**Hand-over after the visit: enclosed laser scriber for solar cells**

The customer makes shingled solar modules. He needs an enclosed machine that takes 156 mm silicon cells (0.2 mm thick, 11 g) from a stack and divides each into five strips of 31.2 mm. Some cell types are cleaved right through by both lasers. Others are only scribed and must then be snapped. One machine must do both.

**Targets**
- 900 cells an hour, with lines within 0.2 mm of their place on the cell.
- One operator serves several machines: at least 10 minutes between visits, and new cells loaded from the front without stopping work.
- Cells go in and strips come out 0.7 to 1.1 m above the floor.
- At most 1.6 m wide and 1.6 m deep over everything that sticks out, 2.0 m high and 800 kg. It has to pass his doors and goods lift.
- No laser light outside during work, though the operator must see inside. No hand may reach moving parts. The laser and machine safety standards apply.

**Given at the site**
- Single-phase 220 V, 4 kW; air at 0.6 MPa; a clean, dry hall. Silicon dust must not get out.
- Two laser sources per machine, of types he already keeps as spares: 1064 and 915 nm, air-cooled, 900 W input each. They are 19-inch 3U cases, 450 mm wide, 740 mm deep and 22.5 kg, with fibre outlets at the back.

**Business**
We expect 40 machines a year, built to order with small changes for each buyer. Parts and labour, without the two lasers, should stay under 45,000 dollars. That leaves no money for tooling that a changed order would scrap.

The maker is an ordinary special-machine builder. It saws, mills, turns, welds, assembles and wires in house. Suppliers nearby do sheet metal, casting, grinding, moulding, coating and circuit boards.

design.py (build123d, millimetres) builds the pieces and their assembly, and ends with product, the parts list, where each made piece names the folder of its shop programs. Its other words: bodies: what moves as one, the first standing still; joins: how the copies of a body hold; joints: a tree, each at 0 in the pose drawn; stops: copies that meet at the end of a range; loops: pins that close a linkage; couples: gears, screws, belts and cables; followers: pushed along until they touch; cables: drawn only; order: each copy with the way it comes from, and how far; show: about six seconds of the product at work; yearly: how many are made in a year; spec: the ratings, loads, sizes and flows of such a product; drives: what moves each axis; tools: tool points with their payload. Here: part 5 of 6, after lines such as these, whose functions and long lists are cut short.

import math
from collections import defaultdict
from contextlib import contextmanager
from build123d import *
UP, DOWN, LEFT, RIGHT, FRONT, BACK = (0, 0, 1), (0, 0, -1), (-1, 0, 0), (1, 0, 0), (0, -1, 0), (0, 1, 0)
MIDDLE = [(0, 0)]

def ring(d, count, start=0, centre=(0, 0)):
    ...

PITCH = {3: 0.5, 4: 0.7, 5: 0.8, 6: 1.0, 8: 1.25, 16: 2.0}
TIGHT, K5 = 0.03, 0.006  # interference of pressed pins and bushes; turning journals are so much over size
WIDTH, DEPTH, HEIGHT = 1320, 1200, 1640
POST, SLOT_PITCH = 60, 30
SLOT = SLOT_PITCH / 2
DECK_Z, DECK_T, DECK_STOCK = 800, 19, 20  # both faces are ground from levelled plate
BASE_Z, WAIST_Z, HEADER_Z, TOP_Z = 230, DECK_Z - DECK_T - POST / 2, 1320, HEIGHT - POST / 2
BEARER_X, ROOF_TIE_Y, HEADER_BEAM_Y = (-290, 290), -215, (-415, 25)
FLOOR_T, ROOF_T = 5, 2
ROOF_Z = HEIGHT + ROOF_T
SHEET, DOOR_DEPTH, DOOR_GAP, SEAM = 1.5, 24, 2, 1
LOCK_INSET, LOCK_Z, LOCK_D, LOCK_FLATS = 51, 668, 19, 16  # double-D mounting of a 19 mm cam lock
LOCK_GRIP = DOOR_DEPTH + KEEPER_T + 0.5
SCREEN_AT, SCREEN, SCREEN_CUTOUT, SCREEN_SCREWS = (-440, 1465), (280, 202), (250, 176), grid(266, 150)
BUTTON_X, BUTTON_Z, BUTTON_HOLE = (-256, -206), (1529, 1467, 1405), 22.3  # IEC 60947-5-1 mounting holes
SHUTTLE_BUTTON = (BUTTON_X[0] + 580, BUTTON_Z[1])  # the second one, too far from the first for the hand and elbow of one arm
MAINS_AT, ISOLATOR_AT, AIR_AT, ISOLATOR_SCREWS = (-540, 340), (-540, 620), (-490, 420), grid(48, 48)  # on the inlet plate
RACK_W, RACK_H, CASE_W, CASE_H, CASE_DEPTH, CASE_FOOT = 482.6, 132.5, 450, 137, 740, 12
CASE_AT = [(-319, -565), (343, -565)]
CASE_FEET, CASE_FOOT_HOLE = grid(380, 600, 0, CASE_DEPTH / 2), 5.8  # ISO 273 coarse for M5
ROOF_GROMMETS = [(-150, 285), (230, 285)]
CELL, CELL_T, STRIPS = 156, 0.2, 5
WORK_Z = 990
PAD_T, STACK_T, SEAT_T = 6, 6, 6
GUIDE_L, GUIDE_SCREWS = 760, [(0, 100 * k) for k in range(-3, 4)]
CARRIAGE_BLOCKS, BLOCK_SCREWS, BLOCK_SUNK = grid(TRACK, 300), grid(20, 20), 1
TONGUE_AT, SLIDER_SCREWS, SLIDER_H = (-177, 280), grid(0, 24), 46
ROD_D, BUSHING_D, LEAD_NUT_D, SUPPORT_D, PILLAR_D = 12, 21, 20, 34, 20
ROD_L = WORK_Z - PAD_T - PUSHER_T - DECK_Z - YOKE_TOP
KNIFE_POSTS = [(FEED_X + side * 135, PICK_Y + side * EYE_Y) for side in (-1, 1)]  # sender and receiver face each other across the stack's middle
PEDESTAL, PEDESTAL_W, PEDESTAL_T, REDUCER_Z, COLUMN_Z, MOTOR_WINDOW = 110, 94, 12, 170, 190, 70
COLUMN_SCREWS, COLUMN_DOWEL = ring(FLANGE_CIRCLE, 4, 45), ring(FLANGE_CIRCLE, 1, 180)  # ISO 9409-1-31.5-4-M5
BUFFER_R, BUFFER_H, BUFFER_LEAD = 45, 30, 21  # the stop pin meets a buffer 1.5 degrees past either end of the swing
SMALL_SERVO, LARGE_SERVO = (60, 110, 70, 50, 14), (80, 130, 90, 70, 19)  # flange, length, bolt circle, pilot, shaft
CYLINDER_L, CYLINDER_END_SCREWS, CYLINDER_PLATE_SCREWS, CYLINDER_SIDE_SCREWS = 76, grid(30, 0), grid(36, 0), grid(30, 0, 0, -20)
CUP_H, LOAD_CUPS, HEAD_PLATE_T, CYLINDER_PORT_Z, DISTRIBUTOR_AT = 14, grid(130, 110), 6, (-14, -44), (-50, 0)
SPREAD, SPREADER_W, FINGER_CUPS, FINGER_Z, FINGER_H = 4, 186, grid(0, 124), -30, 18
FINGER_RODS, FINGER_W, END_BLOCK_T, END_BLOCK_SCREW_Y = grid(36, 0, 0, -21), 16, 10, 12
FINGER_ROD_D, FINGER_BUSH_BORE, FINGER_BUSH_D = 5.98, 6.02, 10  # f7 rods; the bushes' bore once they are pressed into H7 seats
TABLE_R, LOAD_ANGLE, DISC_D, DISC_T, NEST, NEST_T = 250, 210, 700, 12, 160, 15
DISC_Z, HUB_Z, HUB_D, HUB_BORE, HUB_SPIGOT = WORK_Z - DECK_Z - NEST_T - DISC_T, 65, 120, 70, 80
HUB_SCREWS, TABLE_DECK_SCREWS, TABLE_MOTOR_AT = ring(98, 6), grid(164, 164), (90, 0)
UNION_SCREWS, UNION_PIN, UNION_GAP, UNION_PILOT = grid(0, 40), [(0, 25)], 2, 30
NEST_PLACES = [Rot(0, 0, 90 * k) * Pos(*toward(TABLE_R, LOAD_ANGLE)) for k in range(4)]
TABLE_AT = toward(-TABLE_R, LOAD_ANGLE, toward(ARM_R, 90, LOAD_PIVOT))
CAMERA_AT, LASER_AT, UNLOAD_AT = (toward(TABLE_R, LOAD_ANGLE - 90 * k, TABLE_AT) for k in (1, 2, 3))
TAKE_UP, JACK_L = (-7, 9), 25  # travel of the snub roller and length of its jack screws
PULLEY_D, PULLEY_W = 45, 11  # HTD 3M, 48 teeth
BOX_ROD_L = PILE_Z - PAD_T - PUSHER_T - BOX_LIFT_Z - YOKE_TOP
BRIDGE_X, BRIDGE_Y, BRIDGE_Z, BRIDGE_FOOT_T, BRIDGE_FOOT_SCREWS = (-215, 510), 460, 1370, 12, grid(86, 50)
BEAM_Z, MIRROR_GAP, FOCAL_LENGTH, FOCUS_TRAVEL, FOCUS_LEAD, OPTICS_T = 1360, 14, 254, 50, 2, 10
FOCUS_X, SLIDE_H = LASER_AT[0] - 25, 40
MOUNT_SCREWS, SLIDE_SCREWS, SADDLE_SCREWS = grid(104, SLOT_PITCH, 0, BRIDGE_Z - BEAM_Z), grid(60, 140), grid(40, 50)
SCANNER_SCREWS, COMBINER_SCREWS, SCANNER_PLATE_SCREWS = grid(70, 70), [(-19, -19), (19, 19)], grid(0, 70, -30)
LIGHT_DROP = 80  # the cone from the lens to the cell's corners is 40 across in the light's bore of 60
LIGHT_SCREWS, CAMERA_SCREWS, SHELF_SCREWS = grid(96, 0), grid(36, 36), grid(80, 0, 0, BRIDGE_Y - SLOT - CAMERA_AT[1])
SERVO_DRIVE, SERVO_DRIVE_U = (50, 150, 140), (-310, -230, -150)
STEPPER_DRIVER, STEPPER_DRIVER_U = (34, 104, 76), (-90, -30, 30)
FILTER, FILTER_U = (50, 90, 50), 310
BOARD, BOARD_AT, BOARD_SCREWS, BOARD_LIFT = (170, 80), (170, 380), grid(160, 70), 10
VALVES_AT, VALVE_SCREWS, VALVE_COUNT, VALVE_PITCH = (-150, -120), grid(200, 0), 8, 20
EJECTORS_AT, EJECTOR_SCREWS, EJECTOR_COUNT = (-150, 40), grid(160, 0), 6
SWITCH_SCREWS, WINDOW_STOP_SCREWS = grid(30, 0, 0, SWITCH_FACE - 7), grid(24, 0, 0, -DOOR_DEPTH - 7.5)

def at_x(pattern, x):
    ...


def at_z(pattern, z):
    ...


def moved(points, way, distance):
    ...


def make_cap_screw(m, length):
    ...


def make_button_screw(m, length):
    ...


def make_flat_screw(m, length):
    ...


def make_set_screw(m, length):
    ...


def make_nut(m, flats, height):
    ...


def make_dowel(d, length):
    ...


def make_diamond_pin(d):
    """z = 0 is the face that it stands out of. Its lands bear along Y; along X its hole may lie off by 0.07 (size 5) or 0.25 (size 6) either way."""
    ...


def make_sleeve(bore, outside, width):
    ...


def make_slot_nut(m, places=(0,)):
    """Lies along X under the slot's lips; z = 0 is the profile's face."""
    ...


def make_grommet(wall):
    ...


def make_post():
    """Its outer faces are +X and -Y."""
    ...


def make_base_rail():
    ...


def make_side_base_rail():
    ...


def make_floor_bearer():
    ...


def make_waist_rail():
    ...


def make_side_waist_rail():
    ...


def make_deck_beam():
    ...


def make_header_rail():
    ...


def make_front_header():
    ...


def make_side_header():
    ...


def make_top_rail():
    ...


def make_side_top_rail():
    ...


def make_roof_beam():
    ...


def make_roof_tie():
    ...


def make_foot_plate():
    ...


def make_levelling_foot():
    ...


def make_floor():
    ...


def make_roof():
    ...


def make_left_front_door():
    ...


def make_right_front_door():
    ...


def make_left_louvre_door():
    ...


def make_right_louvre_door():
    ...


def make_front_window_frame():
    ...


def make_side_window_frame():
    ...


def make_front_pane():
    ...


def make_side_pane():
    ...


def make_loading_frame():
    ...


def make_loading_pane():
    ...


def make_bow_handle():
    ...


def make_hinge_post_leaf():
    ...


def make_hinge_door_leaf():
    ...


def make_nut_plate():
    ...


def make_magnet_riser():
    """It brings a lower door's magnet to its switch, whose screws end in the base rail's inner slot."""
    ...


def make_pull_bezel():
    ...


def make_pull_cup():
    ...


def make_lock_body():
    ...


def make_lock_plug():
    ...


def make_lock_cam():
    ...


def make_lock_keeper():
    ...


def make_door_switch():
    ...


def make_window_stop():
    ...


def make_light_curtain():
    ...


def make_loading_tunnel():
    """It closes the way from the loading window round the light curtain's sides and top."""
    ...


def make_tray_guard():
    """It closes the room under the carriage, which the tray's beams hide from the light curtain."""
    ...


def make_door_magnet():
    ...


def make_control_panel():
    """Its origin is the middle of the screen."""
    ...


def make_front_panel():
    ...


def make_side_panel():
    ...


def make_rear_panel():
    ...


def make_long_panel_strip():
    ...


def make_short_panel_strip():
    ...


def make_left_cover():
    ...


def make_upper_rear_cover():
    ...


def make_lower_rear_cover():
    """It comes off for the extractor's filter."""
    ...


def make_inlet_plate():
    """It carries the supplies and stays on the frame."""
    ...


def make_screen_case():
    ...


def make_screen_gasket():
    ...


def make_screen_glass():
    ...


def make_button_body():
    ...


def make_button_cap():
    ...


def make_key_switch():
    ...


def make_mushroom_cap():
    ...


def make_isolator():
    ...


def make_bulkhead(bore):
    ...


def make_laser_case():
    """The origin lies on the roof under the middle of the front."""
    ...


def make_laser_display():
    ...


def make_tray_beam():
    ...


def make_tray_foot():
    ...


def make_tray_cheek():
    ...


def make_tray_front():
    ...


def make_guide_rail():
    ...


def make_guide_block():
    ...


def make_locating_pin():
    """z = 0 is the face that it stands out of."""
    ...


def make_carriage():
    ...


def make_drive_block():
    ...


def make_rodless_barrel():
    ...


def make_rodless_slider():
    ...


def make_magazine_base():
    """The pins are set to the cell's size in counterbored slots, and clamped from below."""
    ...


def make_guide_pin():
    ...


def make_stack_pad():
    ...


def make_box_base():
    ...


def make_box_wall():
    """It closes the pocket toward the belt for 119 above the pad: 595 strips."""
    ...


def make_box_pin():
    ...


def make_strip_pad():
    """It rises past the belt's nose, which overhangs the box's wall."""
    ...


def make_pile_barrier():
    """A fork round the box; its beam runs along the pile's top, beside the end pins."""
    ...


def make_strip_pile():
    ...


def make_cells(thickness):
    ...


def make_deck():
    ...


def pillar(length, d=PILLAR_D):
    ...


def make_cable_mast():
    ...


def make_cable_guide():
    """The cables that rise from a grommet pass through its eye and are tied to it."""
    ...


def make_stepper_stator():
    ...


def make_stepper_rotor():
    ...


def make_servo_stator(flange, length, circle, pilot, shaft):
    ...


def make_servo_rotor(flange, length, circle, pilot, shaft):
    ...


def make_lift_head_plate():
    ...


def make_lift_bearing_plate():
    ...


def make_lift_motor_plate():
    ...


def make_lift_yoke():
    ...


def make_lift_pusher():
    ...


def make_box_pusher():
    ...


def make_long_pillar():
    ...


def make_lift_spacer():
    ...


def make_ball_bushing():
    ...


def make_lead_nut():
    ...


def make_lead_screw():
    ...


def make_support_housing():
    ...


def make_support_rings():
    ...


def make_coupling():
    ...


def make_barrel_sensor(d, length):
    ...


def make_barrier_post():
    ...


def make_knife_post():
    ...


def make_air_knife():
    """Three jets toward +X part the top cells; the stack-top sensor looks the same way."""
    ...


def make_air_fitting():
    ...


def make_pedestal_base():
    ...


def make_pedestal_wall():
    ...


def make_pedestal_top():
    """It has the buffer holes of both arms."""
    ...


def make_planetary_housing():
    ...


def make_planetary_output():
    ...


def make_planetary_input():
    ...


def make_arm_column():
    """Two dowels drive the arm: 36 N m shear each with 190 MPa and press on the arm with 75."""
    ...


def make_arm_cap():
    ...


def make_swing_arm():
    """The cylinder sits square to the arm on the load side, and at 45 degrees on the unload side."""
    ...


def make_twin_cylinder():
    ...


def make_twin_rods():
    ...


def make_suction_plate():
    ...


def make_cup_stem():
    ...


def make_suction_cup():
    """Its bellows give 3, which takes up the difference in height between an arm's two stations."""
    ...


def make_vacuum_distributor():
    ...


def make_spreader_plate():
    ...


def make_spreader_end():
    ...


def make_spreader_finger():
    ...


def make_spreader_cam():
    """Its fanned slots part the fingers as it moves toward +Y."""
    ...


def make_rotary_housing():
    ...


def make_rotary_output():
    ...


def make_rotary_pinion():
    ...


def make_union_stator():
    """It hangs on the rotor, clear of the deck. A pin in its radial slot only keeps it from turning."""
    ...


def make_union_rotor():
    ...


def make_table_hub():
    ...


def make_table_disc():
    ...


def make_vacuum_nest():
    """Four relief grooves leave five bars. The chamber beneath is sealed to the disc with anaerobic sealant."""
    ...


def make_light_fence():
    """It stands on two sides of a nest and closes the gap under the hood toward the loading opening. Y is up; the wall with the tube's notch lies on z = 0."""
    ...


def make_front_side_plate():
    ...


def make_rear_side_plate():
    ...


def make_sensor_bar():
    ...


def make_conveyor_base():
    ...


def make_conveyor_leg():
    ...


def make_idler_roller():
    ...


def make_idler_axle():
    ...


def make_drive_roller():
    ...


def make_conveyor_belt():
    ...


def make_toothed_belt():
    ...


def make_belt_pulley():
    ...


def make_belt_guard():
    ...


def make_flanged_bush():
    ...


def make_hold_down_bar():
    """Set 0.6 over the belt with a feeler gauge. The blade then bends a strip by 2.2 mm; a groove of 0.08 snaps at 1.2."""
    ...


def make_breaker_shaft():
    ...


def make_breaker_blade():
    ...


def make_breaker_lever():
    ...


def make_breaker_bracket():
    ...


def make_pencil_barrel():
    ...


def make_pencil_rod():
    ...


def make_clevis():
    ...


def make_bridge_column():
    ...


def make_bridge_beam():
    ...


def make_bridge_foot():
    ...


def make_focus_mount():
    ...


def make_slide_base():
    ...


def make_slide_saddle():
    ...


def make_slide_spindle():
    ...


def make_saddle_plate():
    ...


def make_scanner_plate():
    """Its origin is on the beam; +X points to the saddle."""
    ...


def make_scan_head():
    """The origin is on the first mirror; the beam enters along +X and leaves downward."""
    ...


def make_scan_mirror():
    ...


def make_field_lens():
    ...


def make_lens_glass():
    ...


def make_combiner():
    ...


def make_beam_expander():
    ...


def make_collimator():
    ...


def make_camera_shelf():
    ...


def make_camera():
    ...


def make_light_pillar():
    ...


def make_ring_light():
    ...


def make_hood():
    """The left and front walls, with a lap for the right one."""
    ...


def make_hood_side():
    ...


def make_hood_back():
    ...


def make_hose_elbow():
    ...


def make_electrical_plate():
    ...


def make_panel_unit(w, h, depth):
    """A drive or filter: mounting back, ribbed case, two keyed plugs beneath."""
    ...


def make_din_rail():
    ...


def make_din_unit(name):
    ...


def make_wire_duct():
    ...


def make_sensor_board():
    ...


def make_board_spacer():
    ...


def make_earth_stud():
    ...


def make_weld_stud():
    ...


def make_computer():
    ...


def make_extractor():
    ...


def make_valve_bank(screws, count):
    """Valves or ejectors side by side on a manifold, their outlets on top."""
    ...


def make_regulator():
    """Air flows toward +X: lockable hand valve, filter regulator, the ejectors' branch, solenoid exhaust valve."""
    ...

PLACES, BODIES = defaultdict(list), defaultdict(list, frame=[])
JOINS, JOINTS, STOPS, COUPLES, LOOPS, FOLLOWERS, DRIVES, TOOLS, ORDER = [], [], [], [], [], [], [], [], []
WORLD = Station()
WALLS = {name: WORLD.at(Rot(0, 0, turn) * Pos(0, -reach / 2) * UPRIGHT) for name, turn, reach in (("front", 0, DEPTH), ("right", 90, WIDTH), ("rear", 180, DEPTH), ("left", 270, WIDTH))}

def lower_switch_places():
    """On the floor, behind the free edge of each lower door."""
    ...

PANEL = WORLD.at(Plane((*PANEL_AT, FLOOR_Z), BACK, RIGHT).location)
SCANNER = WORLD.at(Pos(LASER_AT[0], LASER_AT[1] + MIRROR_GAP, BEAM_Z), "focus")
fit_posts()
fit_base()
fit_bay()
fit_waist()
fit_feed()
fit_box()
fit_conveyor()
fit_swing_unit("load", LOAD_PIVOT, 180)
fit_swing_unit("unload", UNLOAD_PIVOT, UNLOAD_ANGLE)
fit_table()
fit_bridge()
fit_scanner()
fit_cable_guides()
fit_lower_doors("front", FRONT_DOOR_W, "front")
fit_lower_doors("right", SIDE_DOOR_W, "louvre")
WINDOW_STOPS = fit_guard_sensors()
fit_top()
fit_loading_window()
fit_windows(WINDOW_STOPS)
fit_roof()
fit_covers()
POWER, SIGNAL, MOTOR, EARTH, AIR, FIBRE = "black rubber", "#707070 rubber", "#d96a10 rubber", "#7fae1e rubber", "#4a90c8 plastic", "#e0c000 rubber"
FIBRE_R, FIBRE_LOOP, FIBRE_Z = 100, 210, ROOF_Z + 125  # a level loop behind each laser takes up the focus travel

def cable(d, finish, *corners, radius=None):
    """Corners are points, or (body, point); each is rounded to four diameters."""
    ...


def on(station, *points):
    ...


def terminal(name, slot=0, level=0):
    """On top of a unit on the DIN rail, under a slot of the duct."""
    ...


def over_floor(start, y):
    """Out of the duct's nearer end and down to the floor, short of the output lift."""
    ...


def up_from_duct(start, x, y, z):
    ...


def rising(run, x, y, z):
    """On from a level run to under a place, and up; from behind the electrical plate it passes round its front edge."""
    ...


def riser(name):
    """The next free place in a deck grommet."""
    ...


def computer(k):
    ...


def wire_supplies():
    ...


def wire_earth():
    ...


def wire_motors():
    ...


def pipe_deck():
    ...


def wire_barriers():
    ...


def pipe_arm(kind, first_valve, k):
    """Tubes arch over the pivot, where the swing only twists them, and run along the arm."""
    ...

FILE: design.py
def wire_top():
    level, panel_y = HEADER_Z + POST / 2 + 6, SLOT - DEPTH / 2 - SHEET / 2
    for source, x in ((computer(0), SCREEN_AT[0] - 60), (over_floor(terminal("Control supply", 0, 3), -345), SCREEN_AT[0] - 30)):
        cable(6, POWER, *rising(source, *riser("rear left"), level), (x, panel_y + 110, level), (x, panel_y + 110, SCREEN_AT[1] - 40), (x, panel_y + 40, SCREEN_AT[1] - 40))
    for x, start in zip(BUTTON_X, (terminal("PLC", -3, 2), terminal("Safety relay"))):
        u, v = riser("rear left")
        behind = panel_y + 80
        cable(5, SIGNAL, *rising(over_floor(start, -352), u, v, level), (u, HEADER_BEAM_Y[0], level), (x, HEADER_BEAM_Y[0], level), (x, behind, level), (x, behind, BUTTON_Z[-1]), (x, panel_y + 45, BUTTON_Z[-1]))
        for high, low in zip(BUTTON_Z, BUTTON_Z[1:]):
            cable(4, SIGNAL, (x, panel_y + 45, low + 6), (x, behind, low + 6), (x, behind, high), (x, panel_y + 45, high))

    shelf = BRIDGE_Z + POST / 2
    cable(6, SIGNAL, *rising(computer(1), *riser("rear left"), shelf + 120), (*CAMERA_AT, shelf + 120), (*CAMERA_AT, shelf + OPTICS_T + 65))
    lamp = (CAMERA_AT[1], shelf - LIGHT_DROP - 12)
    cable(4, POWER, *rising(over_floor(terminal("PLC", -2, 2), -358), *riser("rear left"), lamp[1]), (BRIDGE_X[0] - 60, *lamp), (CAMERA_AT[0] - 65, *lamp))

    x, y, top = LASER_AT[0] - 30, LASER_AT[1] + MIRROR_GAP - 40, BEAM_Z + 190
    for side, run in ((1, up_from_duct(terminal("Scanner supply"), *riser("rear right"), top)), (-1, rising(computer(2), *riser("rear left"), top))):
        cable(6, SIGNAL, *run, (x + 90 * side, y + 8 * side, top), ("focus", (x, y + 8 * side, top - 50)), ("focus", (x, y + 8 * side, BEAM_Z + 60)))

    back, beam_y = CASE_AT[0][1] + CASE_DEPTH, LASER_AT[1] + MIRROR_GAP
    for k, (x, y) in enumerate(ROOF_GROMMETS):
        under = TOP_Z - 45 + 8 * k
        runs = [up_from_duct(start, *riser("rear right"), under) for start in (terminal("Terminal block", 1, -1), terminal("Safety relay", 0, 1 + k))]
        runs.append(rising(computer(3), *riser("rear left"), under))
        for run, d, finish, shift in zip(runs, (7, 4, 5), (POWER, SIGNAL, SIGNAL), (10, 0, -10)):
            cable(d, finish, *run, (x + shift, y + 8, under), (x + shift, y + 8, ROOF_Z + 50), (x + 3 * shift, back, ROOF_Z + 50))
    inlet_x, (x, _) = LASER_AT[0] - 50 - OPTICS_T, ROOF_GROMMETS[0]
    for side, columns, z in ((-1, (inlet_x - 232, x), BEAM_Z), (1, (inlet_x - 26,), BEAM_Z + 136)):
        up, down, far = columns[-1], columns[-1] + side * FIBRE_LOOP, beam_y + FIBRE_LOOP
        cable(7, FIBRE, *[("focus", (u, beam_y, z)) for u in columns], *[("focus", (up, v, FIBRE_Z)) for v in (beam_y, far)],
              ("focus", (down, far, FIBRE_Z)), (down, back, FIBRE_Z), radius=FIBRE_R)


def wire_hand_guards():
    """The lower doors' switches and both shuttle buttons."""
    for k, ((_, hand), catch) in enumerate(lower_switch_places().items()):
        for lead, finish in enumerate((SIGNAL, POWER)):
            u, level, depth = (90 + 5 * lead) * hand, 5 + 5 * lead, SWITCH_SCREWS[0][1]
            *run, (start, lane, z) = over_floor(terminal("Safety relay", -lead, k - 0.5), -374 - 5 * k)
            x, y, _ = catch.point((u, 0, depth - 25))
            cable(3, finish, *run, (start, lane, z), (x, lane, z), (x, y, z), *on(catch, (u, level, depth), (22 * hand, level, depth)))
    panel_y, z = SLOT - DEPTH / 2 - SHEET / 2, BUTTON_Z[1] - 6
    for x in (BUTTON_X[0], SHUTTLE_BUTTON[0]):  # they join the right buttons' cable at the key switch
        cable(4, SIGNAL, (x, panel_y + 45, z), (x, panel_y + 70, z), (BUTTON_X[1], panel_y + 70, z), (BUTTON_X[1], panel_y + 45, z))


wire_supplies()
wire_motors()
pipe_deck()
wire_barriers()
pipe_arm("load", 3, 0)
pipe_arm("unload", 5, 1)
wire_top()
wire_earth()
wire_hand_guards()


# ---------------------------------------------------------------- Parts list

PROFILE, ALUMINIUM, STEEL_SHEET, STEEL, STAINLESS = "aluminium 6063-T6", "aluminium 6061-T6", "steel DC01", "mild steel S235", "stainless steel 304"
FREE_STAINLESS, ACETAL = "stainless steel 303", "acetal (POM)"
ANODISED, BLACK_ANODISED, PALE, AMBER = "anodised aluminium", "black anodised aluminium", "#d9d9d9 paint", "#3a2204 clear"
PANES, PANE_STOCK = ["Front pane", "Side pane", "Loading pane"], "laser guard acrylic to EN 60825-4, OD 5 at 900 to 1070 nm"
MADE = [
    (PROFILE, ANODISED, ["Post", "Base rail", "Side base rail", "Floor bearer", "Waist rail", "Side waist rail", "Deck beam", "Header rail", "Front header", "Side header",
                         "Top rail", "Side top rail", "Roof beam", "Roof tie", "Bridge column", "Bridge beam"]),
    (PROFILE, BLACK_ANODISED, ["Tray beam"]),
    (STEEL, "zinc steel", ["Deck", "Foot plate", "Floor", "Electrical plate", "Lock keeper", "Breaker bracket"]),
    (STEEL, PALE, ["Nut plate", "Magnet riser"]),
    (STEEL_SHEET, PALE, ["Roof", "Left front door", "Right front door", "Left louvre door", "Right louvre door", "Front window frame", "Side window frame", "Loading frame",
                         "Control panel", "Front panel", "Side panel", "Rear panel", "Left cover", "Upper rear cover", "Lower rear cover", "Inlet plate"]),
    (STEEL_SHEET, "black paint", ["Hood", "Hood side", "Light fence", "Belt guard"]),
    (STEEL, "black paint", ["Hood back", "Tray guard", "Loading tunnel"]),
    ("acrylic", AMBER, PANES),
    ("rubber EPDM", "#b4b4b4 rubber", ["Long panel strip", "Short panel strip"]),
    (STAINLESS, "stainless steel", ["Bow handle", "Spreader cam", "Box wall"]),
    (FREE_STAINLESS, "stainless steel", ["Arm column", "Arm cap", "Idler axle", "Breaker shaft"]),
    (ACETAL, "black plastic", ["Cable guide", "Stack pad", "Strip pad", "Hold-down bar", "Breaker blade"]),
    (ALUMINIUM, BLACK_ANODISED, ["Guide pin", "Carriage", "Magazine base", "Box base", "Box pin", "Vacuum nest", "Focus mount", "Saddle plate", "Scanner plate", "Camera shelf"]),
    (ALUMINIUM, ANODISED, ["Tray foot", "Tray cheek", "Tray front", "Drive block", "Lift head plate", "Lift bearing plate", "Lift motor plate", "Lift yoke", "Lift pusher", "Box pusher",
                           "Long pillar", "Light pillar", "Cable mast", "Lift spacer", "Barrier post", "Knife post", "Air knife", "Pedestal base", "Pedestal wall", "Pedestal top", "Swing arm", "Suction plate",
                           "Spreader plate", "Spreader end", "Spreader finger", "Table hub", "Table disc", "Front side plate", "Rear side plate", "Conveyor base",
                           "Conveyor leg", "Idler roller", "Drive roller", "Breaker lever", "Sensor bar", "Bridge foot", "Window stop"]),
    ("FR4", "green plastic", ["Sensor board"]),
]


def threads(points, way, d, depth, pitch=None, male=False):
    return [{"male": male, "d": d, "pitch": pitch or PITCH[d], "from": p, "to": q} for p, q in zip(points, moved(points, way, depth))]


def stud(d, pitch, start, end):
    return [{"male": True, "d": d, "pitch": pitch, "from": (0, 0, start), "to": (0, 0, end)}]


def socket(d, pitch, start, end):
    return [{**stud(d, pitch, start, end)[0], "male": False}]


def sold(name, finish, grams, tapped=(), material="steel", **words):
    return {"bought": name, "finish": finish, "material": material, "grams": grams, **({"threads": tapped} if tapped else {}), **words}


def slot_nut(name, m, places, grams):
    return sold(name, "zinc steel", grams, threads([(x, 0, -0.5) for x in places], DOWN, m, 6.5))


HINGE_UNIT, PULL_UNIT, LOCK_UNIT = "zinc die-cast hinge 50 x 50 for 30-series profile", "snap-in flush pull 60 x 92", "quarter-turn cam lock 19 mm with key detent"
SCREEN_UNIT, BUTTON_UNIT, STOP_UNIT = "12.1 inch touch screen 24 V 15 W", "22 mm push button 24 V, one NO and one NC contact", "22 mm emergency stop button, two NC contacts"
LASER_UNIT = "19 inch 3U fibre laser source 220 V 900 W, air-cooled"
GUIDE_UNIT, RODLESS_UNIT = "linear guide MGN12H, 760 rail with two blocks", "rodless cylinder 20 x 400 with cushions and two reed switches"
STEPPER_UNIT, SCREW_UNIT, SUPPORT_UNIT = "NEMA 23 stepper motor 1.2 N m 3 A", "lead screw Tr12 x 4 with flanged bronze nut", "FK10 support unit with angular-contact bearing pair"
ARM_SERVO, TABLE_SERVO = "AC servo motor 220 V 400 W 1.27 N m with absolute encoder", "AC servo motor 220 V 750 W 2.39 N m with absolute encoder"
PLANETARY, ROTARY = "planetary reducer 64 mm 10:1 with crossed-roller flange and input clamp coupling", "hollow rotary reducer 18:1 with crossed-roller bearing and input clamp coupling"
TWIN_UNIT, PENCIL_UNIT, CUP_UNIT = "twin-rod cylinder 12 x 20 with reed switches", "round cylinder 16 x 5 with reed switch", "silicone bellows suction cup 15 mm on M5 stem with barb for 3 x 2 tube"
UNION_UNIT, SLIDE_UNIT = "rotary union, four passages", "lead screw slide 80 x 50, self-locking Tr10 x 2, with handwheel"
SCAN_UNIT, LENS_UNIT = "scan head 10 mm with two galvanometer motors, 15 V 3 A", "f-theta lens 254 mm M85 x 1 with cover glass"
SCREW_STANDARDS = {"Cap": "ISO4762", "Button": "ISO7380", "Flat": "ISO10642", "Set": "ISO4026"}
BOUGHT = {
    **{name: {"bought": f"{SCREW_STANDARDS[name.split()[0]]} {name.split()[-1]}", "finish": "zinc steel"} for name in PLACES if " screw M" in name},
    **{f"Bearing {size} {race}": {"bought": f"BEARING {size}"} for size in (688, 6000) for race in ("inner", "outer")},
    "Foot nut": {"bought": "ISO4035 M16"},
    "Fine nut": {"bought": "ISO4035 M10x1"},
    "Stem nut": {"bought": "ISO4035 M5"},
    "Hood nut": {"bought": "ISO4032 M4"},
    **{name: {"bought": f"ISO2338 {name.split()[-1]}"} for name in PLACES if name.startswith("Dowel")},
    "Diamond pin 5": sold("hardened and ground diamond dowel pin, shank 5 m6 x 7, head 4.98 x 5", "steel", 1.5),
    "Diamond pin 6": sold("hardened and ground diamond dowel pin, shank 6 m6 x 10, head 5.9 x 6", "steel", 3),
    "Locating pin": sold("hardened bullet-nosed locating pin 6 m6", "steel", 2),
    "Wide washer": sold("wide washer ISO 7093 for M6", "zinc steel", 3),
    "Arm buffer": sold("polyurethane stop buffer 20 x 30 bonded to a steel sleeve for M8", "black rubber", 26),
    "Slot nut M5": slot_nut("T-slot nut 8 M5", 5, [0], 7),
    "Slot nut M6": slot_nut("T-slot nut 8 M6", 6, [0], 7),
    "Hinge slot nut": slot_nut("double T-slot nut 8 M5, 30 apart", 5, (-SLOT, SLOT), 24),
    "Cheek slot nut": slot_nut("double T-slot nut 8 M4, 25 apart", 4, (-12.5, 12.5), 22),
    "Rail nut strip": slot_nut("T-slot nut strip 8 M3", 3, [y for _, y in GUIDE_SCREWS], 470),
    "Levelling foot": sold("levelling foot M16, 80 mm pad", "chrome", 600, stud(16, 2, 36, 130)),
    "Hinge post leaf": sold(HINGE_UNIT, "chrome", 45, material="zinc"),
    "Hinge door leaf": sold(HINGE_UNIT, "chrome", 40, material="zinc"),
    "Pull bezel": sold(PULL_UNIT, "#3c3c3c plastic", 16, material="ABS"),
    "Pull cup": sold(PULL_UNIT, "white plastic", 9, material="ABS"),
    "Lock body": sold(LOCK_UNIT, "black paint", 40, stud(LOCK_D, 1, 0, -DOOR_DEPTH - 2), "zinc"),
    "Lock plug": sold(LOCK_UNIT, "black paint", 20, threads(at_z(MIDDLE, -LOCK_GRIP - 1.9), UP, 5, 12), "zinc"),
    "Lock cam": sold("straight lock cam 45 mm", "zinc steel", 14),
    "Lock nut": sold("lock nut M19 x 1", "zinc steel", 7, socket(LOCK_D, 1, 0, 4)),
    "Door switch": sold("coded magnetic safety switch 24 V", "#d8b400 plastic", 30, material="PA6"),
    "Door magnet": sold("coded door magnet, latching with 18 N", "#d8b400 plastic", 25, material="PA6"),
    "Light curtain": sold("type 4 safety light curtain 24 V, 14 mm resolution, 10 ms, with blanking and foot", "black paint", 150, material="aluminium"),  # one sender and one receiver in like cases
    "Screen case": sold(SCREEN_UNIT, "#262626 plastic", 1900, threads(at_z(SCREEN_SCREWS, 0), UP, 4, 6), "aluminium"),
    "Screen gasket": sold(SCREEN_UNIT, "black rubber", 3, material="foam"),
    "Screen glass": sold(SCREEN_UNIT, "#080808 plastic", 120, material="glass"),
    "Button body": sold(BUTTON_UNIT, "chrome", 30, stud(22, 1, 0, -14), "zinc"),
    "Green button cap": sold(BUTTON_UNIT, "#35b53a plastic", 4, material="PC"),
    "Key switch": sold("22 mm key switch 24 V, two contacts, key free when off", "black plastic", 45, stud(22, 1, 0, -14), "zinc"),
    "Red button cap": sold(BUTTON_UNIT, "#dd1c1c plastic", 4, material="PC"),
    "Stop button body": sold(STOP_UNIT, "#dd1c1c plastic", 35, stud(22, 1, 0, -14), "zinc"),
    "Mushroom cap": sold(STOP_UNIT, "#dd1c1c plastic", 15, material="PC"),
    "Stop legend ring": sold("emergency stop legend ring 60 mm", "#d8b400 plastic", 3, material="PC"),
    "Button nut": sold("ring nut M22 x 1", "black plastic", 3, socket(22, 1, 0, 6), "PA6"),
    "Isolator": sold("lockable isolator switch 220 V 32 A, four-hole mounting with brass inserts", "#dd1c1c plastic", 130, threads(at_z(ISOLATOR_SCREWS, 0), UP, 4, 8), "PA6"),
    "Mains gland": sold("cable gland M20 x 1.5 with strain relief", "black plastic", 12, stud(20, 1.5, 0, -12), "PA6"),
    "Air inlet": sold("bulkhead union for 10 mm tube", "nickel", 45, stud(20, 1.5, 0, -12), "brass"),
    "Gland nut": sold("lock nut M20 x 1.5", "nickel", 8, socket(20, 1.5, 0, 4), "brass"),
    "Roof grommet": sold("snap grommet 50 mm for sheet", "black rubber", 6, material="rubber"),
    "Deck grommet": sold("snap grommet 50 mm for 20 mm plate", "black rubber", 16, material="rubber"),
    "Laser case": sold(LASER_UNIT, "#ececec paint", 22500, threads(at_z(CASE_FEET, 0), UP, 5, CASE_FOOT)),
    "Laser display": sold(LASER_UNIT, "#0c0c0c plastic", 40, material="glass"),
    "Guide rail": sold(GUIDE_UNIT, "steel", 490),
    "Guide block": sold(GUIDE_UNIT, "steel", 54, threads(at_z(BLOCK_SCREWS, 13), DOWN, 3, 3.5)),
    "Rodless barrel": sold(RODLESS_UNIT, ANODISED, 1100, material="aluminium"),
    "Rodless slider": sold(RODLESS_UNIT, ANODISED, 220, threads(at_z(SLIDER_SCREWS, SLIDER_H), DOWN, 5, 10), "aluminium"),
    "Cell stack": sold("stack of 30 silicon solar cells, 156 mm", "#16255c paint", 330, material="silicon", prop=True),
    "Strip pile": sold("pile of 30 solar cell strips, 156 x 31.2", "#16255c paint", 66, material="silicon", prop=True),
    "Solar cell": sold("silicon solar cell, 156 mm", "#16255c paint", 11, material="silicon", prop=True),
    "Stepper stator": sold(STEPPER_UNIT, "black paint", 720),
    "Stepper rotor": sold(STEPPER_UNIT, "steel", 330),
    "Ball bushing": sold("flanged linear ball bushing LMH12LUU", "steel", 95),
    "Guide rod": sold(f"hardened ground shaft 12 g6 x {ROD_L:.0f}, both ends tapped M6", "chrome", 185, socket(6, 1, 0, 18) + socket(6, 1, ROD_L, ROD_L - 18)),
    "Box rod": sold(f"hardened ground shaft 12 g6 x {BOX_ROD_L:.0f}, both ends tapped M6", "chrome", 177, socket(6, 1, 0, 18) + socket(6, 1, BOX_ROD_L, BOX_ROD_L - 18)),
    "Lead nut": sold(SCREW_UNIT, "bronze", 60, material="bronze"),
    "Lead screw": sold(SCREW_UNIT, "steel", 150, stud(10, 1, -15, -23)),
    "Support housing": sold(SUPPORT_UNIT, "blackened steel", 170),
    "Support rings": sold(SUPPORT_UNIT, "steel", 40),
    "Coupling": sold("clamp coupling 8 x 8, 25 x 30", ANODISED, 32, material="aluminium"),
    "Home sensor": sold("inductive sensor M8 x 1 24 V, 2 mm on all metals", "nickel", 15, stud(8, 1, 0, -40), "brass"),
    "Home sensor nut": sold("lock nut M8 x 1", "nickel", 3, socket(8, 1, 0, 4), "brass"),
    "Stack sensor": sold("through-beam sensor M6 x 0.75 24 V", "nickel", 6, stud(6, 0.75, 0, -30), "brass"),  # one sender and one receiver in like cases
    "Edge sensor": sold("diffuse light sensor M6 x 0.75 24 V with focused spot", "nickel", 6, stud(6, 0.75, 0, -30), "brass"),
    "Pile barrier": sold("laser fork light barrier 200 mm 24 V with three-core cable", "black paint", 190, material="aluminium"),
    "Stack sensor nut": sold("lock nut M6 x 0.75", "nickel", 1, socket(6, 0.75, 0, 2.5), "brass"),
    "Air fitting": sold("push-in fitting M5 for 4 mm tube", "nickel", 4, stud(5, 0.8, 0, -4), "brass"),
    "Arm servo stator": sold(ARM_SERVO, "black paint", 950),
    "Arm servo rotor": sold(ARM_SERVO, "steel", 380),
    "Table servo stator": sold(TABLE_SERVO, "black paint", 1900),
    "Table servo rotor": sold(TABLE_SERVO, "steel", 850),
    "Planetary housing": sold(PLANETARY, "steel", 850, threads(at_z(ring(SMALL_SERVO[2], 4, 45), -75), UP, 5, 12)),
    "Planetary output": sold(PLANETARY, "steel", 450, threads(at_z(COLUMN_SCREWS, COLUMN_Z - REDUCER_Z), DOWN, 5, 10)),
    "Planetary input": sold(PLANETARY, "steel", 110),
    "Rotary housing": sold(ROTARY, "black paint", 3600, threads(at_z(ring(LARGE_SERVO[2], 4, 45, TABLE_MOTOR_AT), -25), UP, 5, 12)),
    "Rotary output": sold(ROTARY, "steel", 3800, threads(at_z(HUB_SCREWS, HUB_Z), DOWN, 8, 14)),
    "Rotary pinion": sold(ROTARY, "steel", 180),
    "Union stator": sold(UNION_UNIT, ANODISED, 700, material="aluminium"),
    "Union rotor": sold(UNION_UNIT, "steel", 900, threads(at_z(UNION_SCREWS, DISC_Z + 4), DOWN, 4, 12)),
    "Twin cylinder": sold(TWIN_UNIT, ANODISED, 130, threads(at_z(CYLINDER_END_SCREWS, 0), DOWN, 4, 10), "aluminium"),
    "Twin rods": sold(TWIN_UNIT, "steel", 60, threads(at_z(CYLINDER_PLATE_SCREWS, -CYLINDER_L), UP, 4, 8)),
    "Cup stem": sold(CUP_UNIT, "nickel", 7, stud(5, 0.8, CUP_H, 48), "brass"),
    "Suction cup": sold(CUP_UNIT, "white rubber", 1, material="silicone"),
    "Vacuum distributor": sold("push-in distributor, 4 mm tube to 3 mm tubes, on M5 stud", "black plastic", 14, stud(5, 0.8, 0, -6), "PA6"),
    "Finger bush": sold("oiled sintered bronze bush 6 x 10 x 16", "bronze", 5, material="bronze"),
    "Finger rod": sold("hardened ground shaft 6 f7 x 186", "chrome", 41),
    "Conveyor belt": sold("endless antistatic PU flat belt 160 x 1", "#d8d2bc rubber", 130, material="rubber"),
    "Toothed belt": sold("toothed belt HTD 456-3M-9", "black rubber", 10, material="rubber"),
    "Belt pulley": sold("toothed pulley HTD 3M, 48 teeth, bore 8", ANODISED, 45, threads([(4, 0, PULLEY_W / 2)], RIGHT, 4, PULLEY_D / 2 - 4), "aluminium"),
    "Flanged bush": sold("flanged bronze bush 10 x 12 x 10", "bronze", 4, material="bronze"),
    "Pencil barrel": sold(PENCIL_UNIT, "stainless steel", 55, stud(10, 1, 0, -10)),
    "Pencil rod": sold(PENCIL_UNIT, "chrome", 18, stud(5, 0.8, -24, -36)),
    "Clevis": sold("rod clevis M5", "zinc steel", 18, socket(5, 0.8, 22, 10)),
    "Slide base": sold(SLIDE_UNIT, ANODISED, 600, material="aluminium"),
    "Slide saddle": sold(SLIDE_UNIT, ANODISED, 400, threads(at_z(SADDLE_SCREWS, SLIDE_H), DOWN, 5, 12), "aluminium"),
    "Slide spindle": sold(SLIDE_UNIT, "steel", 170),
    "Scan head": sold(SCAN_UNIT, "#b3261e paint", 1800, threads(at_x(SCANNER_SCREWS, -50), RIGHT, 5, 12) + threads([(0, -MIRROR_GAP, -45)], UP, 85, 8, 1), "aluminium"),
    "Scan mirror": sold(SCAN_UNIT, "chrome", 35),
    "Field lens": sold(LENS_UNIT, BLACK_ANODISED, 380, stud(85, 1, 0, 7), "aluminium"),
    "Lens glass": sold(LENS_UNIT, "clear", 300, material="glass"),
    "Combiner": sold("dichroic beam combiner cube 1064 / 915 nm", BLACK_ANODISED, 300, socket(22, 0.75, 52, 42) + threads([(0, 26, 26)], FRONT, 22, 10, 0.75), "aluminium"),
    "Beam expander": sold("beam expander 1064 nm", BLACK_ANODISED, 140, stud(22, 0.75, 0, -7) + socket(22, 0.75, 70, 60), "aluminium"),
    "Collimator": sold("fibre collimator with isolator", "stainless steel", 320, stud(22, 0.75, 0, -7)),
    "Camera": sold("20 megapixel one-inch PoE camera 4 W with 16 mm lens", "black paint", 260, threads(at_z(CAMERA_SCREWS, 0), UP, 4, 8), "aluminium"),
    "Ring light": sold("ring light 130 mm 24 V 10 W", BLACK_ANODISED, 330, material="aluminium"),
    "Hose elbow": sold("flanged elbow for 50 mm hose", "grey plastic", 45, material="PP"),
    "Computer": sold("industrial PC 24 V 90 W with scanner card and PoE port", "dark grey paint", 5000),
    "Extractor": sold("fume extractor 220 V 450 W with HEPA filter", "#c8c8c8 paint", 22000),
    "Valve island": sold("valve island 24 V, one open-centre 5/3 with meter-in throttles and seven spring-return 5/2 solenoid valves with exhaust throttles, three with regulators, one with a pilot check valve", ANODISED, 1500, material="aluminium"),
    "Ejector bank": sold("six vacuum ejectors 24 V with valves and vacuum switches", "dark grey plastic", 1100, material="aluminium"),
    "Regulator": sold("air service unit: lockable shut-off and exhaust valve, filter regulator, gauge, pressure switch, safe exhaust and soft-start valve 24 V", ANODISED, 1300, material="aluminium"),
    "Servo drive": sold("servo drive 220 V 750 W with safe torque off and dynamic brake", "dark grey plastic", 1100, material="PC"),
    "Stepper driver": sold("stepper driver 48 V 4.2 A", "black paint", 280, material="aluminium"),
    "Mains filter": sold("mains filter 250 V 30 A", "zinc steel", 450),
    "PLC": sold("PLC 24 V, 32 inputs, 32 outputs, six pulse axes", "#bdbdb5 plastic", 650, material="PC"),
    "Safety relay": sold("configurable two-channel safety relay 24 V with instant and delayed safe outputs", "#d8b400 plastic", 300, material="PC"),
    "Scanner supply": sold("power supply 220 V to +15 / -15 V 3 A", "zinc steel", 600),
    "Control supply": sold("power supply 220 V to 24 V 10 A", "zinc steel", 1000),
    "Stepper supply": sold("power supply 220 V to 48 V 7.5 A", "zinc steel", 1100),
    "Contactor pair": sold("two contactors 220 V 18 A, 24 V coils", "#e6e6e6 plastic", 700, material="PA6"),
    "Breaker": sold("two-pole circuit breaker 220 V C25 with 30 mA trip", "#e6e6e6 plastic", 230, material="PA6"),
    "Terminal block": sold("terminal blocks 220 V 32 A: five with fuses of 4 to 10 A, neutral and earth", "grey plastic", 190, material="PA6"),
    "Earth stud": sold("earth screw M5 with captive toothed washer", "brass", 4, stud(5, 0.8, 0, -6), "brass"),
    "Weld stud": sold("earth weld stud M5 x 10 with 13 mm flange, nut and toothed washer", "copper", 5),  # masked for coating; nut and washer are drawn with it
    "DIN rail": sold("DIN rail 35 x 7.5", "zinc steel", 230),
    "Wire duct": sold("slotted wire duct 70 x 60", "grey plastic", 260, material="PVC"),
    "Board spacer": sold("hexagon spacer M3 x 10, male and female", "brass", 2, stud(3, 0.5, 0, -5) + socket(3, 0.5, BOARD_LIFT, BOARD_LIFT - 7), "brass"),
}


def folder(name):
    return name.lower().replace(" ", "_").replace("-", "_")


def placed(name, piece):
    return [place * piece for place in PLACES[name]]


if __name__ == "__main__":
    assembly = Compound(children=[
        *placed("Post", make_post()),  # Post
        *placed("Foot plate", make_foot_plate()),  # Foot plate
        *placed("Levelling foot", make_levelling_foot()),  # Levelling foot
        *placed("Foot nut", make_nut(16, 24, 8)),  # Foot nut
        *placed("Base rail", make_base_rail()),  # Base rail
        *placed("Floor bearer", make_floor_bearer()),  # Floor bearer
        *placed("Slot nut M6", make_slot_nut(6)),  # Slot nut M6
        *placed("Slot nut M5", make_slot_nut(5)),  # Slot nut M5
        *placed("Side base rail", make_side_base_rail()),  # Side base rail
        *placed("Floor", make_floor()),  # Floor
        *placed("Earth stud", make_earth_stud()),  # Earth stud
        *placed("Computer", make_computer()),  # Computer
        *placed("Extractor", make_extractor()),  # Extractor
        *placed("Valve island", make_valve_bank(VALVE_SCREWS, VALVE_COUNT)),  # Valve island
        *placed("Ejector bank", make_valve_bank(EJECTOR_SCREWS, EJECTOR_COUNT)),  # Ejector bank
        *placed("Regulator", make_regulator()),  # Regulator
        *placed("Electrical plate", make_electrical_plate()),  # Electrical plate
        *placed("Servo drive", make_panel_unit(*SERVO_DRIVE)),  # Servo drive
        *placed("Stepper driver", make_panel_unit(*STEPPER_DRIVER)),  # Stepper driver
        *placed("Mains filter", make_panel_unit(*FILTER)),  # Mains filter
        *placed("Wire duct", make_wire_duct()),  # Wire duct
        *placed("DIN rail", make_din_rail()),  # DIN rail
        *placed("PLC", make_din_unit("PLC")),  # PLC
        *placed("Safety relay", make_din_unit("Safety relay")),  # Safety relay
        *placed("Scanner supply", make_din_unit("Scanner supply")),  # Scanner supply
        *placed("Control supply", make_din_unit("Control supply")),  # Control supply
        *placed("Stepper supply", make_din_unit("Stepper supply")),  # Stepper supply
        *placed("Contactor pair", make_din_unit("Contactor pair")),  # Contactor pair
        *placed("Breaker", make_din_unit("Breaker")),  # Breaker
        *placed("Terminal block", make_din_unit("Terminal block")),  # Terminal block
        *placed("Board spacer", make_board_spacer()),  # Board spacer
        *placed("Sensor board", make_sensor_board()),  # Sensor board
        *placed("Deck beam", make_deck_beam()),  # Deck beam
        *placed("Waist rail", make_waist_rail()),  # Waist rail
        *placed("Side waist rail", make_side_waist_rail()),  # Side waist rail
        *placed("Deck", make_deck()),  # Deck
        *placed("Deck grommet", make_grommet(DECK_T)),  # Deck grommet
        *placed("Knife post", make_knife_post()),  # Knife post
        *placed("Barrier post", make_barrier_post()),  # Barrier post
        *placed("Conveyor leg", make_conveyor_leg()),  # Conveyor leg
        *placed("Cable mast", make_cable_mast()),  # Cable mast
        *placed("Union stator", make_union_stator()),  # Union stator
        *placed("Union rotor", make_union_rotor()),  # Union rotor
        *placed("Lift head plate", make_lift_head_plate()),  # Lift head plate
        *placed("Ball bushing", make_ball_bushing()),  # Ball bushing
        *placed("Long pillar", make_long_pillar()),  # Long pillar
        *placed("Lift yoke", make_lift_yoke()),  # Lift yoke
        *placed("Lead nut", make_lead_nut()),  # Lead nut
        *placed("Lead screw", make_lead_screw()),  # Lead screw
        *placed("Guide rod", pillar(ROD_L, ROD_D)),  # Guide rod
        *placed("Lift pusher", make_lift_pusher()),  # Lift pusher
        *placed("Box pusher", make_box_pusher()),  # Box pusher
        *placed("Box rod", pillar(BOX_ROD_L, ROD_D)),  # Box rod
        *placed("Lift bearing plate", make_lift_bearing_plate()),  # Lift bearing plate
        *placed("Support housing", make_support_housing()),  # Support housing
        *placed("Support rings", make_support_rings()),  # Support rings
        *placed("Home sensor", make_barrel_sensor(8, 40)),  # Home sensor
        *placed("Home sensor nut", make_nut(8, 13, 4)),  # Home sensor nut
        *placed("Fine nut", make_nut(10, 16, 5)),  # Fine nut
        *placed("Coupling", make_coupling()),  # Coupling
        *placed("Lift spacer", make_lift_spacer()),  # Lift spacer
        *placed("Lift motor plate", make_lift_motor_plate()),  # Lift motor plate
        *placed("Stepper stator", make_stepper_stator()),  # Stepper stator
        *placed("Stepper rotor", make_stepper_rotor()),  # Stepper rotor
        *placed("Tray foot", make_tray_foot()),  # Tray foot
        *placed("Tray beam", make_tray_beam()),  # Tray beam
        *placed("Rail nut strip", make_slot_nut(3, [y for _, y in GUIDE_SCREWS])),  # Rail nut strip
        *placed("Cheek slot nut", make_slot_nut(4, (-12.5, 12.5))),  # Cheek slot nut
        *placed("Tray cheek", make_tray_cheek()),  # Tray cheek
        *placed("Guide rail", make_guide_rail()),  # Guide rail
        *placed("Guide block", make_guide_block()),  # Guide block
        *placed("Tray front", make_tray_front()),  # Tray front
        *placed("Rodless barrel", make_rodless_barrel()),  # Rodless barrel
        *placed("Rodless slider", make_rodless_slider()),  # Rodless slider
        *placed("Drive block", make_drive_block()),  # Drive block
        *placed("Carriage", make_carriage()),  # Carriage
        *placed("Dowel 6x12", make_dowel(6, 12)),  # Dowel 6x12
        *placed("Dowel 6x20", make_dowel(6, 20)),  # Dowel 6x20
        *placed("Diamond pin 6", make_diamond_pin(6)),  # Diamond pin 6
        *placed("Diamond pin 5", make_diamond_pin(5)),  # Diamond pin 5
        *placed("Dowel 10x60", make_dowel(10, 60)),  # Dowel 10x60

        *placed("Locating pin", make_locating_pin()),  # Locating pin
        *placed("Magazine base", make_magazine_base()),  # Magazine base
        *placed("Guide pin", make_guide_pin()),  # Guide pin
        *placed("Stack pad", make_stack_pad()),  # Stack pad
        *placed("Cell stack", make_cells(STACK_T)),  # Cell stack
        *placed("Air knife", make_air_knife()),  # Air knife
        *placed("Air fitting", make_air_fitting()),  # Air fitting
        *placed("Stack sensor", make_barrel_sensor(6, 30)),  # Stack sensor
        *placed("Stack sensor nut", make_nut(6, 10, 2.5)),  # Stack sensor nut
        *placed("Pile barrier", make_pile_barrier()),  # Pile barrier
        *placed("Box base", make_box_base()),  # Box base
        *placed("Box pin", make_box_pin()),  # Box pin
        *placed("Box wall", make_box_wall()),  # Box wall
        *placed("Strip pad", make_strip_pad()),  # Strip pad
        *placed("Strip pile", make_strip_pile()),  # Strip pile
        *placed("Rear side plate", make_rear_side_plate()),  # Rear side plate
        *placed("Flanged bush", make_flanged_bush()),  # Flanged bush
        *placed("Bearing 6000 inner", make_sleeve(10, 15.1, 8)),  # Bearing 6000 inner
        *placed("Bearing 6000 outer", make_sleeve(15.2, 26, 8)),  # Bearing 6000 outer
        *placed("Drive roller", make_drive_roller()),  # Drive roller
        *placed("Idler axle", make_idler_axle()),  # Idler axle
        *placed("Idler roller", make_idler_roller()),  # Idler roller
        *placed("Bearing 688 inner", make_sleeve(8, 10.6, 5)),  # Bearing 688 inner
        *placed("Bearing 688 outer", make_sleeve(10.7, 16, 5)),  # Bearing 688 outer
        *placed("Hold-down bar", make_hold_down_bar()),  # Hold-down bar
        *placed("Conveyor belt", make_conveyor_belt()),  # Conveyor belt
        *placed("Front side plate", make_front_side_plate()),  # Front side plate
        *placed("Belt pulley", make_belt_pulley()),  # Belt pulley
        *placed("Toothed belt", make_toothed_belt()),  # Toothed belt
        *placed("Conveyor base", make_conveyor_base()),  # Conveyor base
        *placed("Breaker shaft", make_breaker_shaft()),  # Breaker shaft
        *placed("Breaker blade", make_breaker_blade()),  # Breaker blade
        *placed("Breaker bracket", make_breaker_bracket()),  # Breaker bracket
        *placed("Breaker lever", make_breaker_lever()),  # Breaker lever
        *placed("Clevis", make_clevis()),  # Clevis
        *placed("Dowel 4x16", make_dowel(4, 16)),  # Dowel 4x16
        *placed("Stem nut", make_nut(5, 8, 2.5)),  # Stem nut
        *placed("Pencil barrel", make_pencil_barrel()),  # Pencil barrel
        *placed("Pencil rod", make_pencil_rod()),  # Pencil rod
        *placed("Belt guard", make_belt_guard()),  # Belt guard
        *placed("Sensor bar", make_sensor_bar()),  # Sensor bar
        *placed("Edge sensor", make_barrel_sensor(6, 30)),  # Edge sensor
        *placed("Pedestal top", make_pedestal_top()),  # Pedestal top
        *placed("Planetary housing", make_planetary_housing()),  # Planetary housing
        *placed("Planetary output", make_planetary_output()),  # Planetary output
        *placed("Planetary input", make_planetary_input()),  # Planetary input
        *placed("Arm servo stator", make_servo_stator(*SMALL_SERVO)),  # Arm servo stator
        *placed("Arm servo rotor", make_servo_rotor(*SMALL_SERVO)),  # Arm servo rotor
        *placed("Pedestal wall", make_pedestal_wall()),  # Pedestal wall
        *placed("Pedestal base", make_pedestal_base()),  # Pedestal base
        *placed("Arm column", make_arm_column()),  # Arm column
        *placed("Arm buffer", make_sleeve(8.2, 20, BUFFER_H)),  # Arm buffer
        *placed("Swing arm", make_swing_arm()),  # Swing arm
        *placed("Twin cylinder", make_twin_cylinder()),  # Twin cylinder
        *placed("Twin rods", make_twin_rods()),  # Twin rods
        *placed("Suction plate", make_suction_plate()),  # Suction plate
        *placed("Cup stem", make_cup_stem()),  # Cup stem
        *placed("Suction cup", make_suction_cup()),  # Suction cup
        *placed("Vacuum distributor", make_vacuum_distributor()),  # Vacuum distributor
        *placed("Arm cap", make_arm_cap()),  # Arm cap
        *placed("Spreader plate", make_spreader_plate()),  # Spreader plate
        *placed("Spreader cam", make_spreader_cam()),  # Spreader cam
        *placed("Spreader end", make_spreader_end()),  # Spreader end
        *placed("Finger rod", make_dowel(FINGER_ROD_D, SPREADER_W)),  # Finger rod
        *placed("Spreader finger", make_spreader_finger()),  # Spreader finger
        *placed("Finger bush", make_sleeve(FINGER_BUSH_BORE, FINGER_BUSH_D + TIGHT, FINGER_W)),  # Finger bush
        *placed("Rotary housing", make_rotary_housing()),  # Rotary housing
        *placed("Rotary output", make_rotary_output()),  # Rotary output
        *placed("Rotary pinion", make_rotary_pinion()),  # Rotary pinion
        *placed("Table servo stator", make_servo_stator(*LARGE_SERVO)),  # Table servo stator
        *placed("Table servo rotor", make_servo_rotor(*LARGE_SERVO)),  # Table servo rotor
        *placed("Table hub", make_table_hub()),  # Table hub
        *placed("Table disc", make_table_disc()),  # Table disc
        *placed("Vacuum nest", make_vacuum_nest()),  # Vacuum nest
        *placed("Light fence", make_light_fence()),  # Light fence
        *placed("Solar cell", make_cells(CELL_T)),  # Solar cell
        *placed("Bridge foot", make_bridge_foot()),  # Bridge foot
        *placed("Bridge column", make_bridge_column()),  # Bridge column
        *placed("Hood back", make_hood_back()),  # Hood back
        *placed("Hood", make_hood()),  # Hood
        *placed("Hood side", make_hood_side()),  # Hood side
        *placed("Hood nut", make_nut(4, 7, 3.2)),  # Hood nut
        *placed("Hose elbow", make_hose_elbow()),  # Hose elbow
        *placed("Bridge beam", make_bridge_beam()),  # Bridge beam
        *placed("Camera shelf", make_camera_shelf()),  # Camera shelf
        *placed("Camera", make_camera()),  # Camera
        *placed("Light pillar", make_light_pillar()),  # Light pillar
        *placed("Ring light", make_ring_light()),  # Ring light
        *placed("Focus mount", make_focus_mount()),  # Focus mount
        *placed("Slide base", make_slide_base()),  # Slide base
        *placed("Slide saddle", make_slide_saddle()),  # Slide saddle
        *placed("Slide spindle", make_slide_spindle()),  # Slide spindle
        *placed("Saddle plate", make_saddle_plate()),  # Saddle plate
        *placed("Scanner plate", make_scanner_plate()),  # Scanner plate
        *placed("Scan head", make_scan_head()),  # Scan head
        *placed("Scan mirror", make_scan_mirror()),  # Scan mirror
        *placed("Field lens", make_field_lens()),  # Field lens
        *placed("Lens glass", make_lens_glass()),  # Lens glass
        *placed("Combiner", make_combiner()),  # Combiner
        *placed("Beam expander", make_beam_expander()),  # Beam expander
        *placed("Collimator", make_collimator()),  # Collimator
        *placed("Cable guide", make_cable_guide()),  # Cable guide
        *placed("Wide washer", make_sleeve(6.4, 18, 1.6)),  # Wide washer
        *placed("Lock keeper", make_lock_keeper()),  # Lock keeper
        *placed("Left front door", make_left_front_door()),  # Left front door
        *placed("Nut plate", make_nut_plate()),  # Nut plate
        *placed("Magnet riser", make_magnet_riser()),  # Magnet riser
        *placed("Weld stud", make_weld_stud()),  # Weld stud
        *placed("Pull bezel", make_pull_bezel()),  # Pull bezel
        *placed("Pull cup", make_pull_cup()),  # Pull cup
        *placed("Lock body", make_lock_body()),  # Lock body
        *placed("Lock plug", make_lock_plug()),  # Lock plug
        *placed("Lock nut", make_nut(LOCK_D, 24, 4)),  # Lock nut
        *placed("Hinge slot nut", make_slot_nut(5, (-SLOT, SLOT))),  # Hinge slot nut
        *placed("Hinge post leaf", make_hinge_post_leaf()),  # Hinge post leaf
        *placed("Hinge door leaf", make_hinge_door_leaf()),  # Hinge door leaf
        *placed("Lock cam", make_lock_cam()),  # Lock cam
        *placed("Right front door", make_right_front_door()),  # Right front door
        *placed("Left louvre door", make_left_louvre_door()),  # Left louvre door
        *placed("Right louvre door", make_right_louvre_door()),  # Right louvre door
        *placed("Front header", make_front_header()),  # Front header
        *placed("Header rail", make_header_rail()),  # Header rail
        *placed("Side header", make_side_header()),  # Side header
        *placed("Long panel strip", make_long_panel_strip()),  # Long panel strip
        *placed("Control panel", make_control_panel()),  # Control panel
        *placed("Screen case", make_screen_case()),  # Screen case
        *placed("Screen gasket", make_screen_gasket()),  # Screen gasket
        *placed("Screen glass", make_screen_glass()),  # Screen glass
        *placed("Button body", make_button_body()),  # Button body
        *placed("Green button cap", make_button_cap()),  # Green button cap
        *placed("Key switch", make_key_switch()),  # Key switch
        *placed("Red button cap", make_button_cap()),  # Red button cap
        *placed("Stop legend ring", make_sleeve(BUTTON_HOLE, 60, 1)),  # Stop legend ring
        *placed("Stop button body", make_button_body()),  # Stop button body
        *placed("Mushroom cap", make_mushroom_cap()),  # Mushroom cap
        *placed("Button nut", make_sleeve(22, 29, 6)),  # Button nut
        *placed("Front panel", make_front_panel()),  # Front panel
        *placed("Short panel strip", make_short_panel_strip()),  # Short panel strip
        *placed("Side panel", make_side_panel()),  # Side panel
        *placed("Rear panel", make_rear_panel()),  # Rear panel
        *placed("Roof beam", make_roof_beam()),  # Roof beam
        *placed("Roof tie", make_roof_tie()),  # Roof tie
        *placed("Side top rail", make_side_top_rail()),  # Side top rail
        *placed("Top rail", make_top_rail()),  # Top rail
        *placed("Loading frame", make_loading_frame()),  # Loading frame
        *placed("Loading pane", make_loading_pane()),  # Loading pane
        *placed("Door switch", make_door_switch()),  # Door switch
        *placed("Window stop", make_window_stop()),  # Window stop
        *placed("Light curtain", make_light_curtain()),  # Light curtain
        *placed("Tray guard", make_tray_guard()),  # Tray guard
        *placed("Loading tunnel", make_loading_tunnel()),  # Loading tunnel
        *placed("Front window frame", make_front_window_frame()),  # Front window frame
        *placed("Front pane", make_front_pane()),  # Front pane
        *placed("Door magnet", make_door_magnet()),  # Door magnet
        *placed("Bow handle", make_bow_handle()),  # Bow handle
        *placed("Side window frame", make_side_window_frame()),  # Side window frame
        *placed("Side pane", make_side_pane()),  # Side pane
        *placed("Roof", make_roof()),  # Roof
        *placed("Roof grommet", make_grommet(ROOF_T)),  # Roof grommet
        *placed("Laser case", make_laser_case()),  # Laser case
        *placed("Laser display", make_laser_display()),  # Laser display
        *placed("Left cover", make_left_cover()),  # Left cover
        *placed("Upper rear cover", make_upper_rear_cover()),  # Upper rear cover
        *placed("Lower rear cover", make_lower_rear_cover()),  # Lower rear cover
        *placed("Inlet plate", make_inlet_plate()),  # Inlet plate
        *placed("Mains gland", make_bulkhead(11)),  # Mains gland
        *placed("Gland nut", make_nut(20, 24, 4)),  # Gland nut
        *placed("Air inlet", make_bulkhead(10)),  # Air inlet
        *placed("Isolator", make_isolator()),  # Isolator
        *placed("Flat screw M8x25", make_flat_screw(8, 25)),  # Flat screw M8x25
        *placed("Button screw M8x20", make_button_screw(8, 20)),  # Button screw M8x20
        *placed("Button screw M6x12", make_button_screw(6, 12)),  # Button screw M6x12
        *placed("Button screw M5x8", make_button_screw(5, 8)),  # Button screw M5x8
        *placed("Button screw M4x8", make_button_screw(4, 8)),  # Button screw M4x8
        *placed("Button screw M4x6", make_button_screw(4, 6)),  # Button screw M4x6
        *placed("Cap screw M3x6", make_cap_screw(3, 6)),  # Cap screw M3x6
        *placed("Button screw M5x10", make_button_screw(5, 10)),  # Button screw M5x10
        *placed("Flat screw M6x35", make_flat_screw(6, 35)),  # Flat screw M6x35
        *placed("Flat screw M6x25", make_flat_screw(6, 25)),  # Flat screw M6x25
        *placed("Cap screw M5x25", make_cap_screw(5, 25)),  # Cap screw M5x25
        *placed("Cap screw M4x16", make_cap_screw(4, 16)),  # Cap screw M4x16
        *placed("Cap screw M6x25", make_cap_screw(6, 25)),  # Cap screw M6x25
        *placed("Flat screw M6x20", make_flat_screw(6, 20)),  # Flat screw M6x20
        *placed("Cap screw M4x12", make_cap_screw(4, 12)),  # Cap screw M4x12
        *placed("Cap screw M6x80", make_cap_screw(6, 80)),  # Cap screw M6x80
        *placed("Button screw M4x16", make_button_screw(4, 16)),  # Button screw M4x16
        *placed("Cap screw M3x10", make_cap_screw(3, 10)),  # Cap screw M3x10
        *placed("Cap screw M6x35", make_cap_screw(6, 35)),  # Cap screw M6x35
        *placed("Cap screw M5x20", make_cap_screw(5, 20)),  # Cap screw M5x20
        *placed("Flat screw M3x8", make_flat_screw(3, 8)),  # Flat screw M3x8
        *placed("Cap screw M5x65", make_cap_screw(5, 65)),  # Cap screw M5x65
        *placed("Button screw M5x16", make_button_screw(5, 16)),  # Button screw M5x16
        *placed("Flat screw M5x20", make_flat_screw(5, 20)),  # Flat screw M5x20
        *placed("Cap screw M4x20", make_cap_screw(4, 20)),  # Cap screw M4x20
        *placed("Set screw M4x16", make_set_screw(4, 16)),  # Set screw M4x16
        *placed("Set screw M4x25", make_set_screw(4, JACK_L)),  # Set screw M4x25
        *placed("Button screw M4x10", make_button_screw(4, 10)),  # Button screw M4x10
        *placed("Set screw M4x8", make_set_screw(4, 8)),  # Set screw M4x8
        *placed("Cap screw M5x16", make_cap_screw(5, 16)),  # Cap screw M5x16
        *placed("Cap screw M6x20", make_cap_screw(6, 20)),  # Cap screw M6x20
        *placed("Flat screw M4x12", make_flat_screw(4, 12)),  # Flat screw M4x12
        *placed("Cap screw M4x25", make_cap_screw(4, 25)),  # Cap screw M4x25
        *placed("Cap screw M8x30", make_cap_screw(8, 30)),  # Cap screw M8x30
        *placed("Cap screw M8x40", make_cap_screw(8, 40)),  # Cap screw M8x40
        *placed("Cap screw M8x120", make_cap_screw(8, 120)),  # Cap screw M8x120
        *placed("Cap screw M6x18", make_cap_screw(6, 18)),  # Cap screw M6x18
        *placed("Cap screw M4x60", make_cap_screw(4, 60)),  # Cap screw M4x60
        *placed("Flat screw M5x12", make_flat_screw(5, 12)),  # Flat screw M5x12
    ])


def mirror_angle(offset):
    return round(math.degrees(offset / FOCAL_LENGTH / 2), 1)


SWEEP = mirror_angle(CELL / 2 + 2)
SHOW_WINDOWS = ("front window", "right window 1", "right window 2")
KNIFE, NEST_PLACE = WORLD.at(Pos(*KNIFE_POSTS[0], WORK_Z - 1)), WORLD.at(Pos(*TABLE_AT, WORK_Z - NEST_T) * NEST_PLACES[0])

product = {
    "name": "Enclosed five-strip solar cell laser scriber",
    "yearly": 40,
    "pieces": {**{name: {"folder": folder(name), "material": material, "finish": finish, **({"stock": PANE_STOCK} if name in PANES else {})}
                  for material, finish, names in MADE for name in names}, **BOUGHT},
    "bodies": BODIES, "joins": JOINS, "joints": JOINTS, "stops": STOPS, "couples": COUPLES, "loops": LOOPS, "followers": FOLLOWERS,
    "drives": DRIVES, "tools": TOOLS, "order": ORDER,
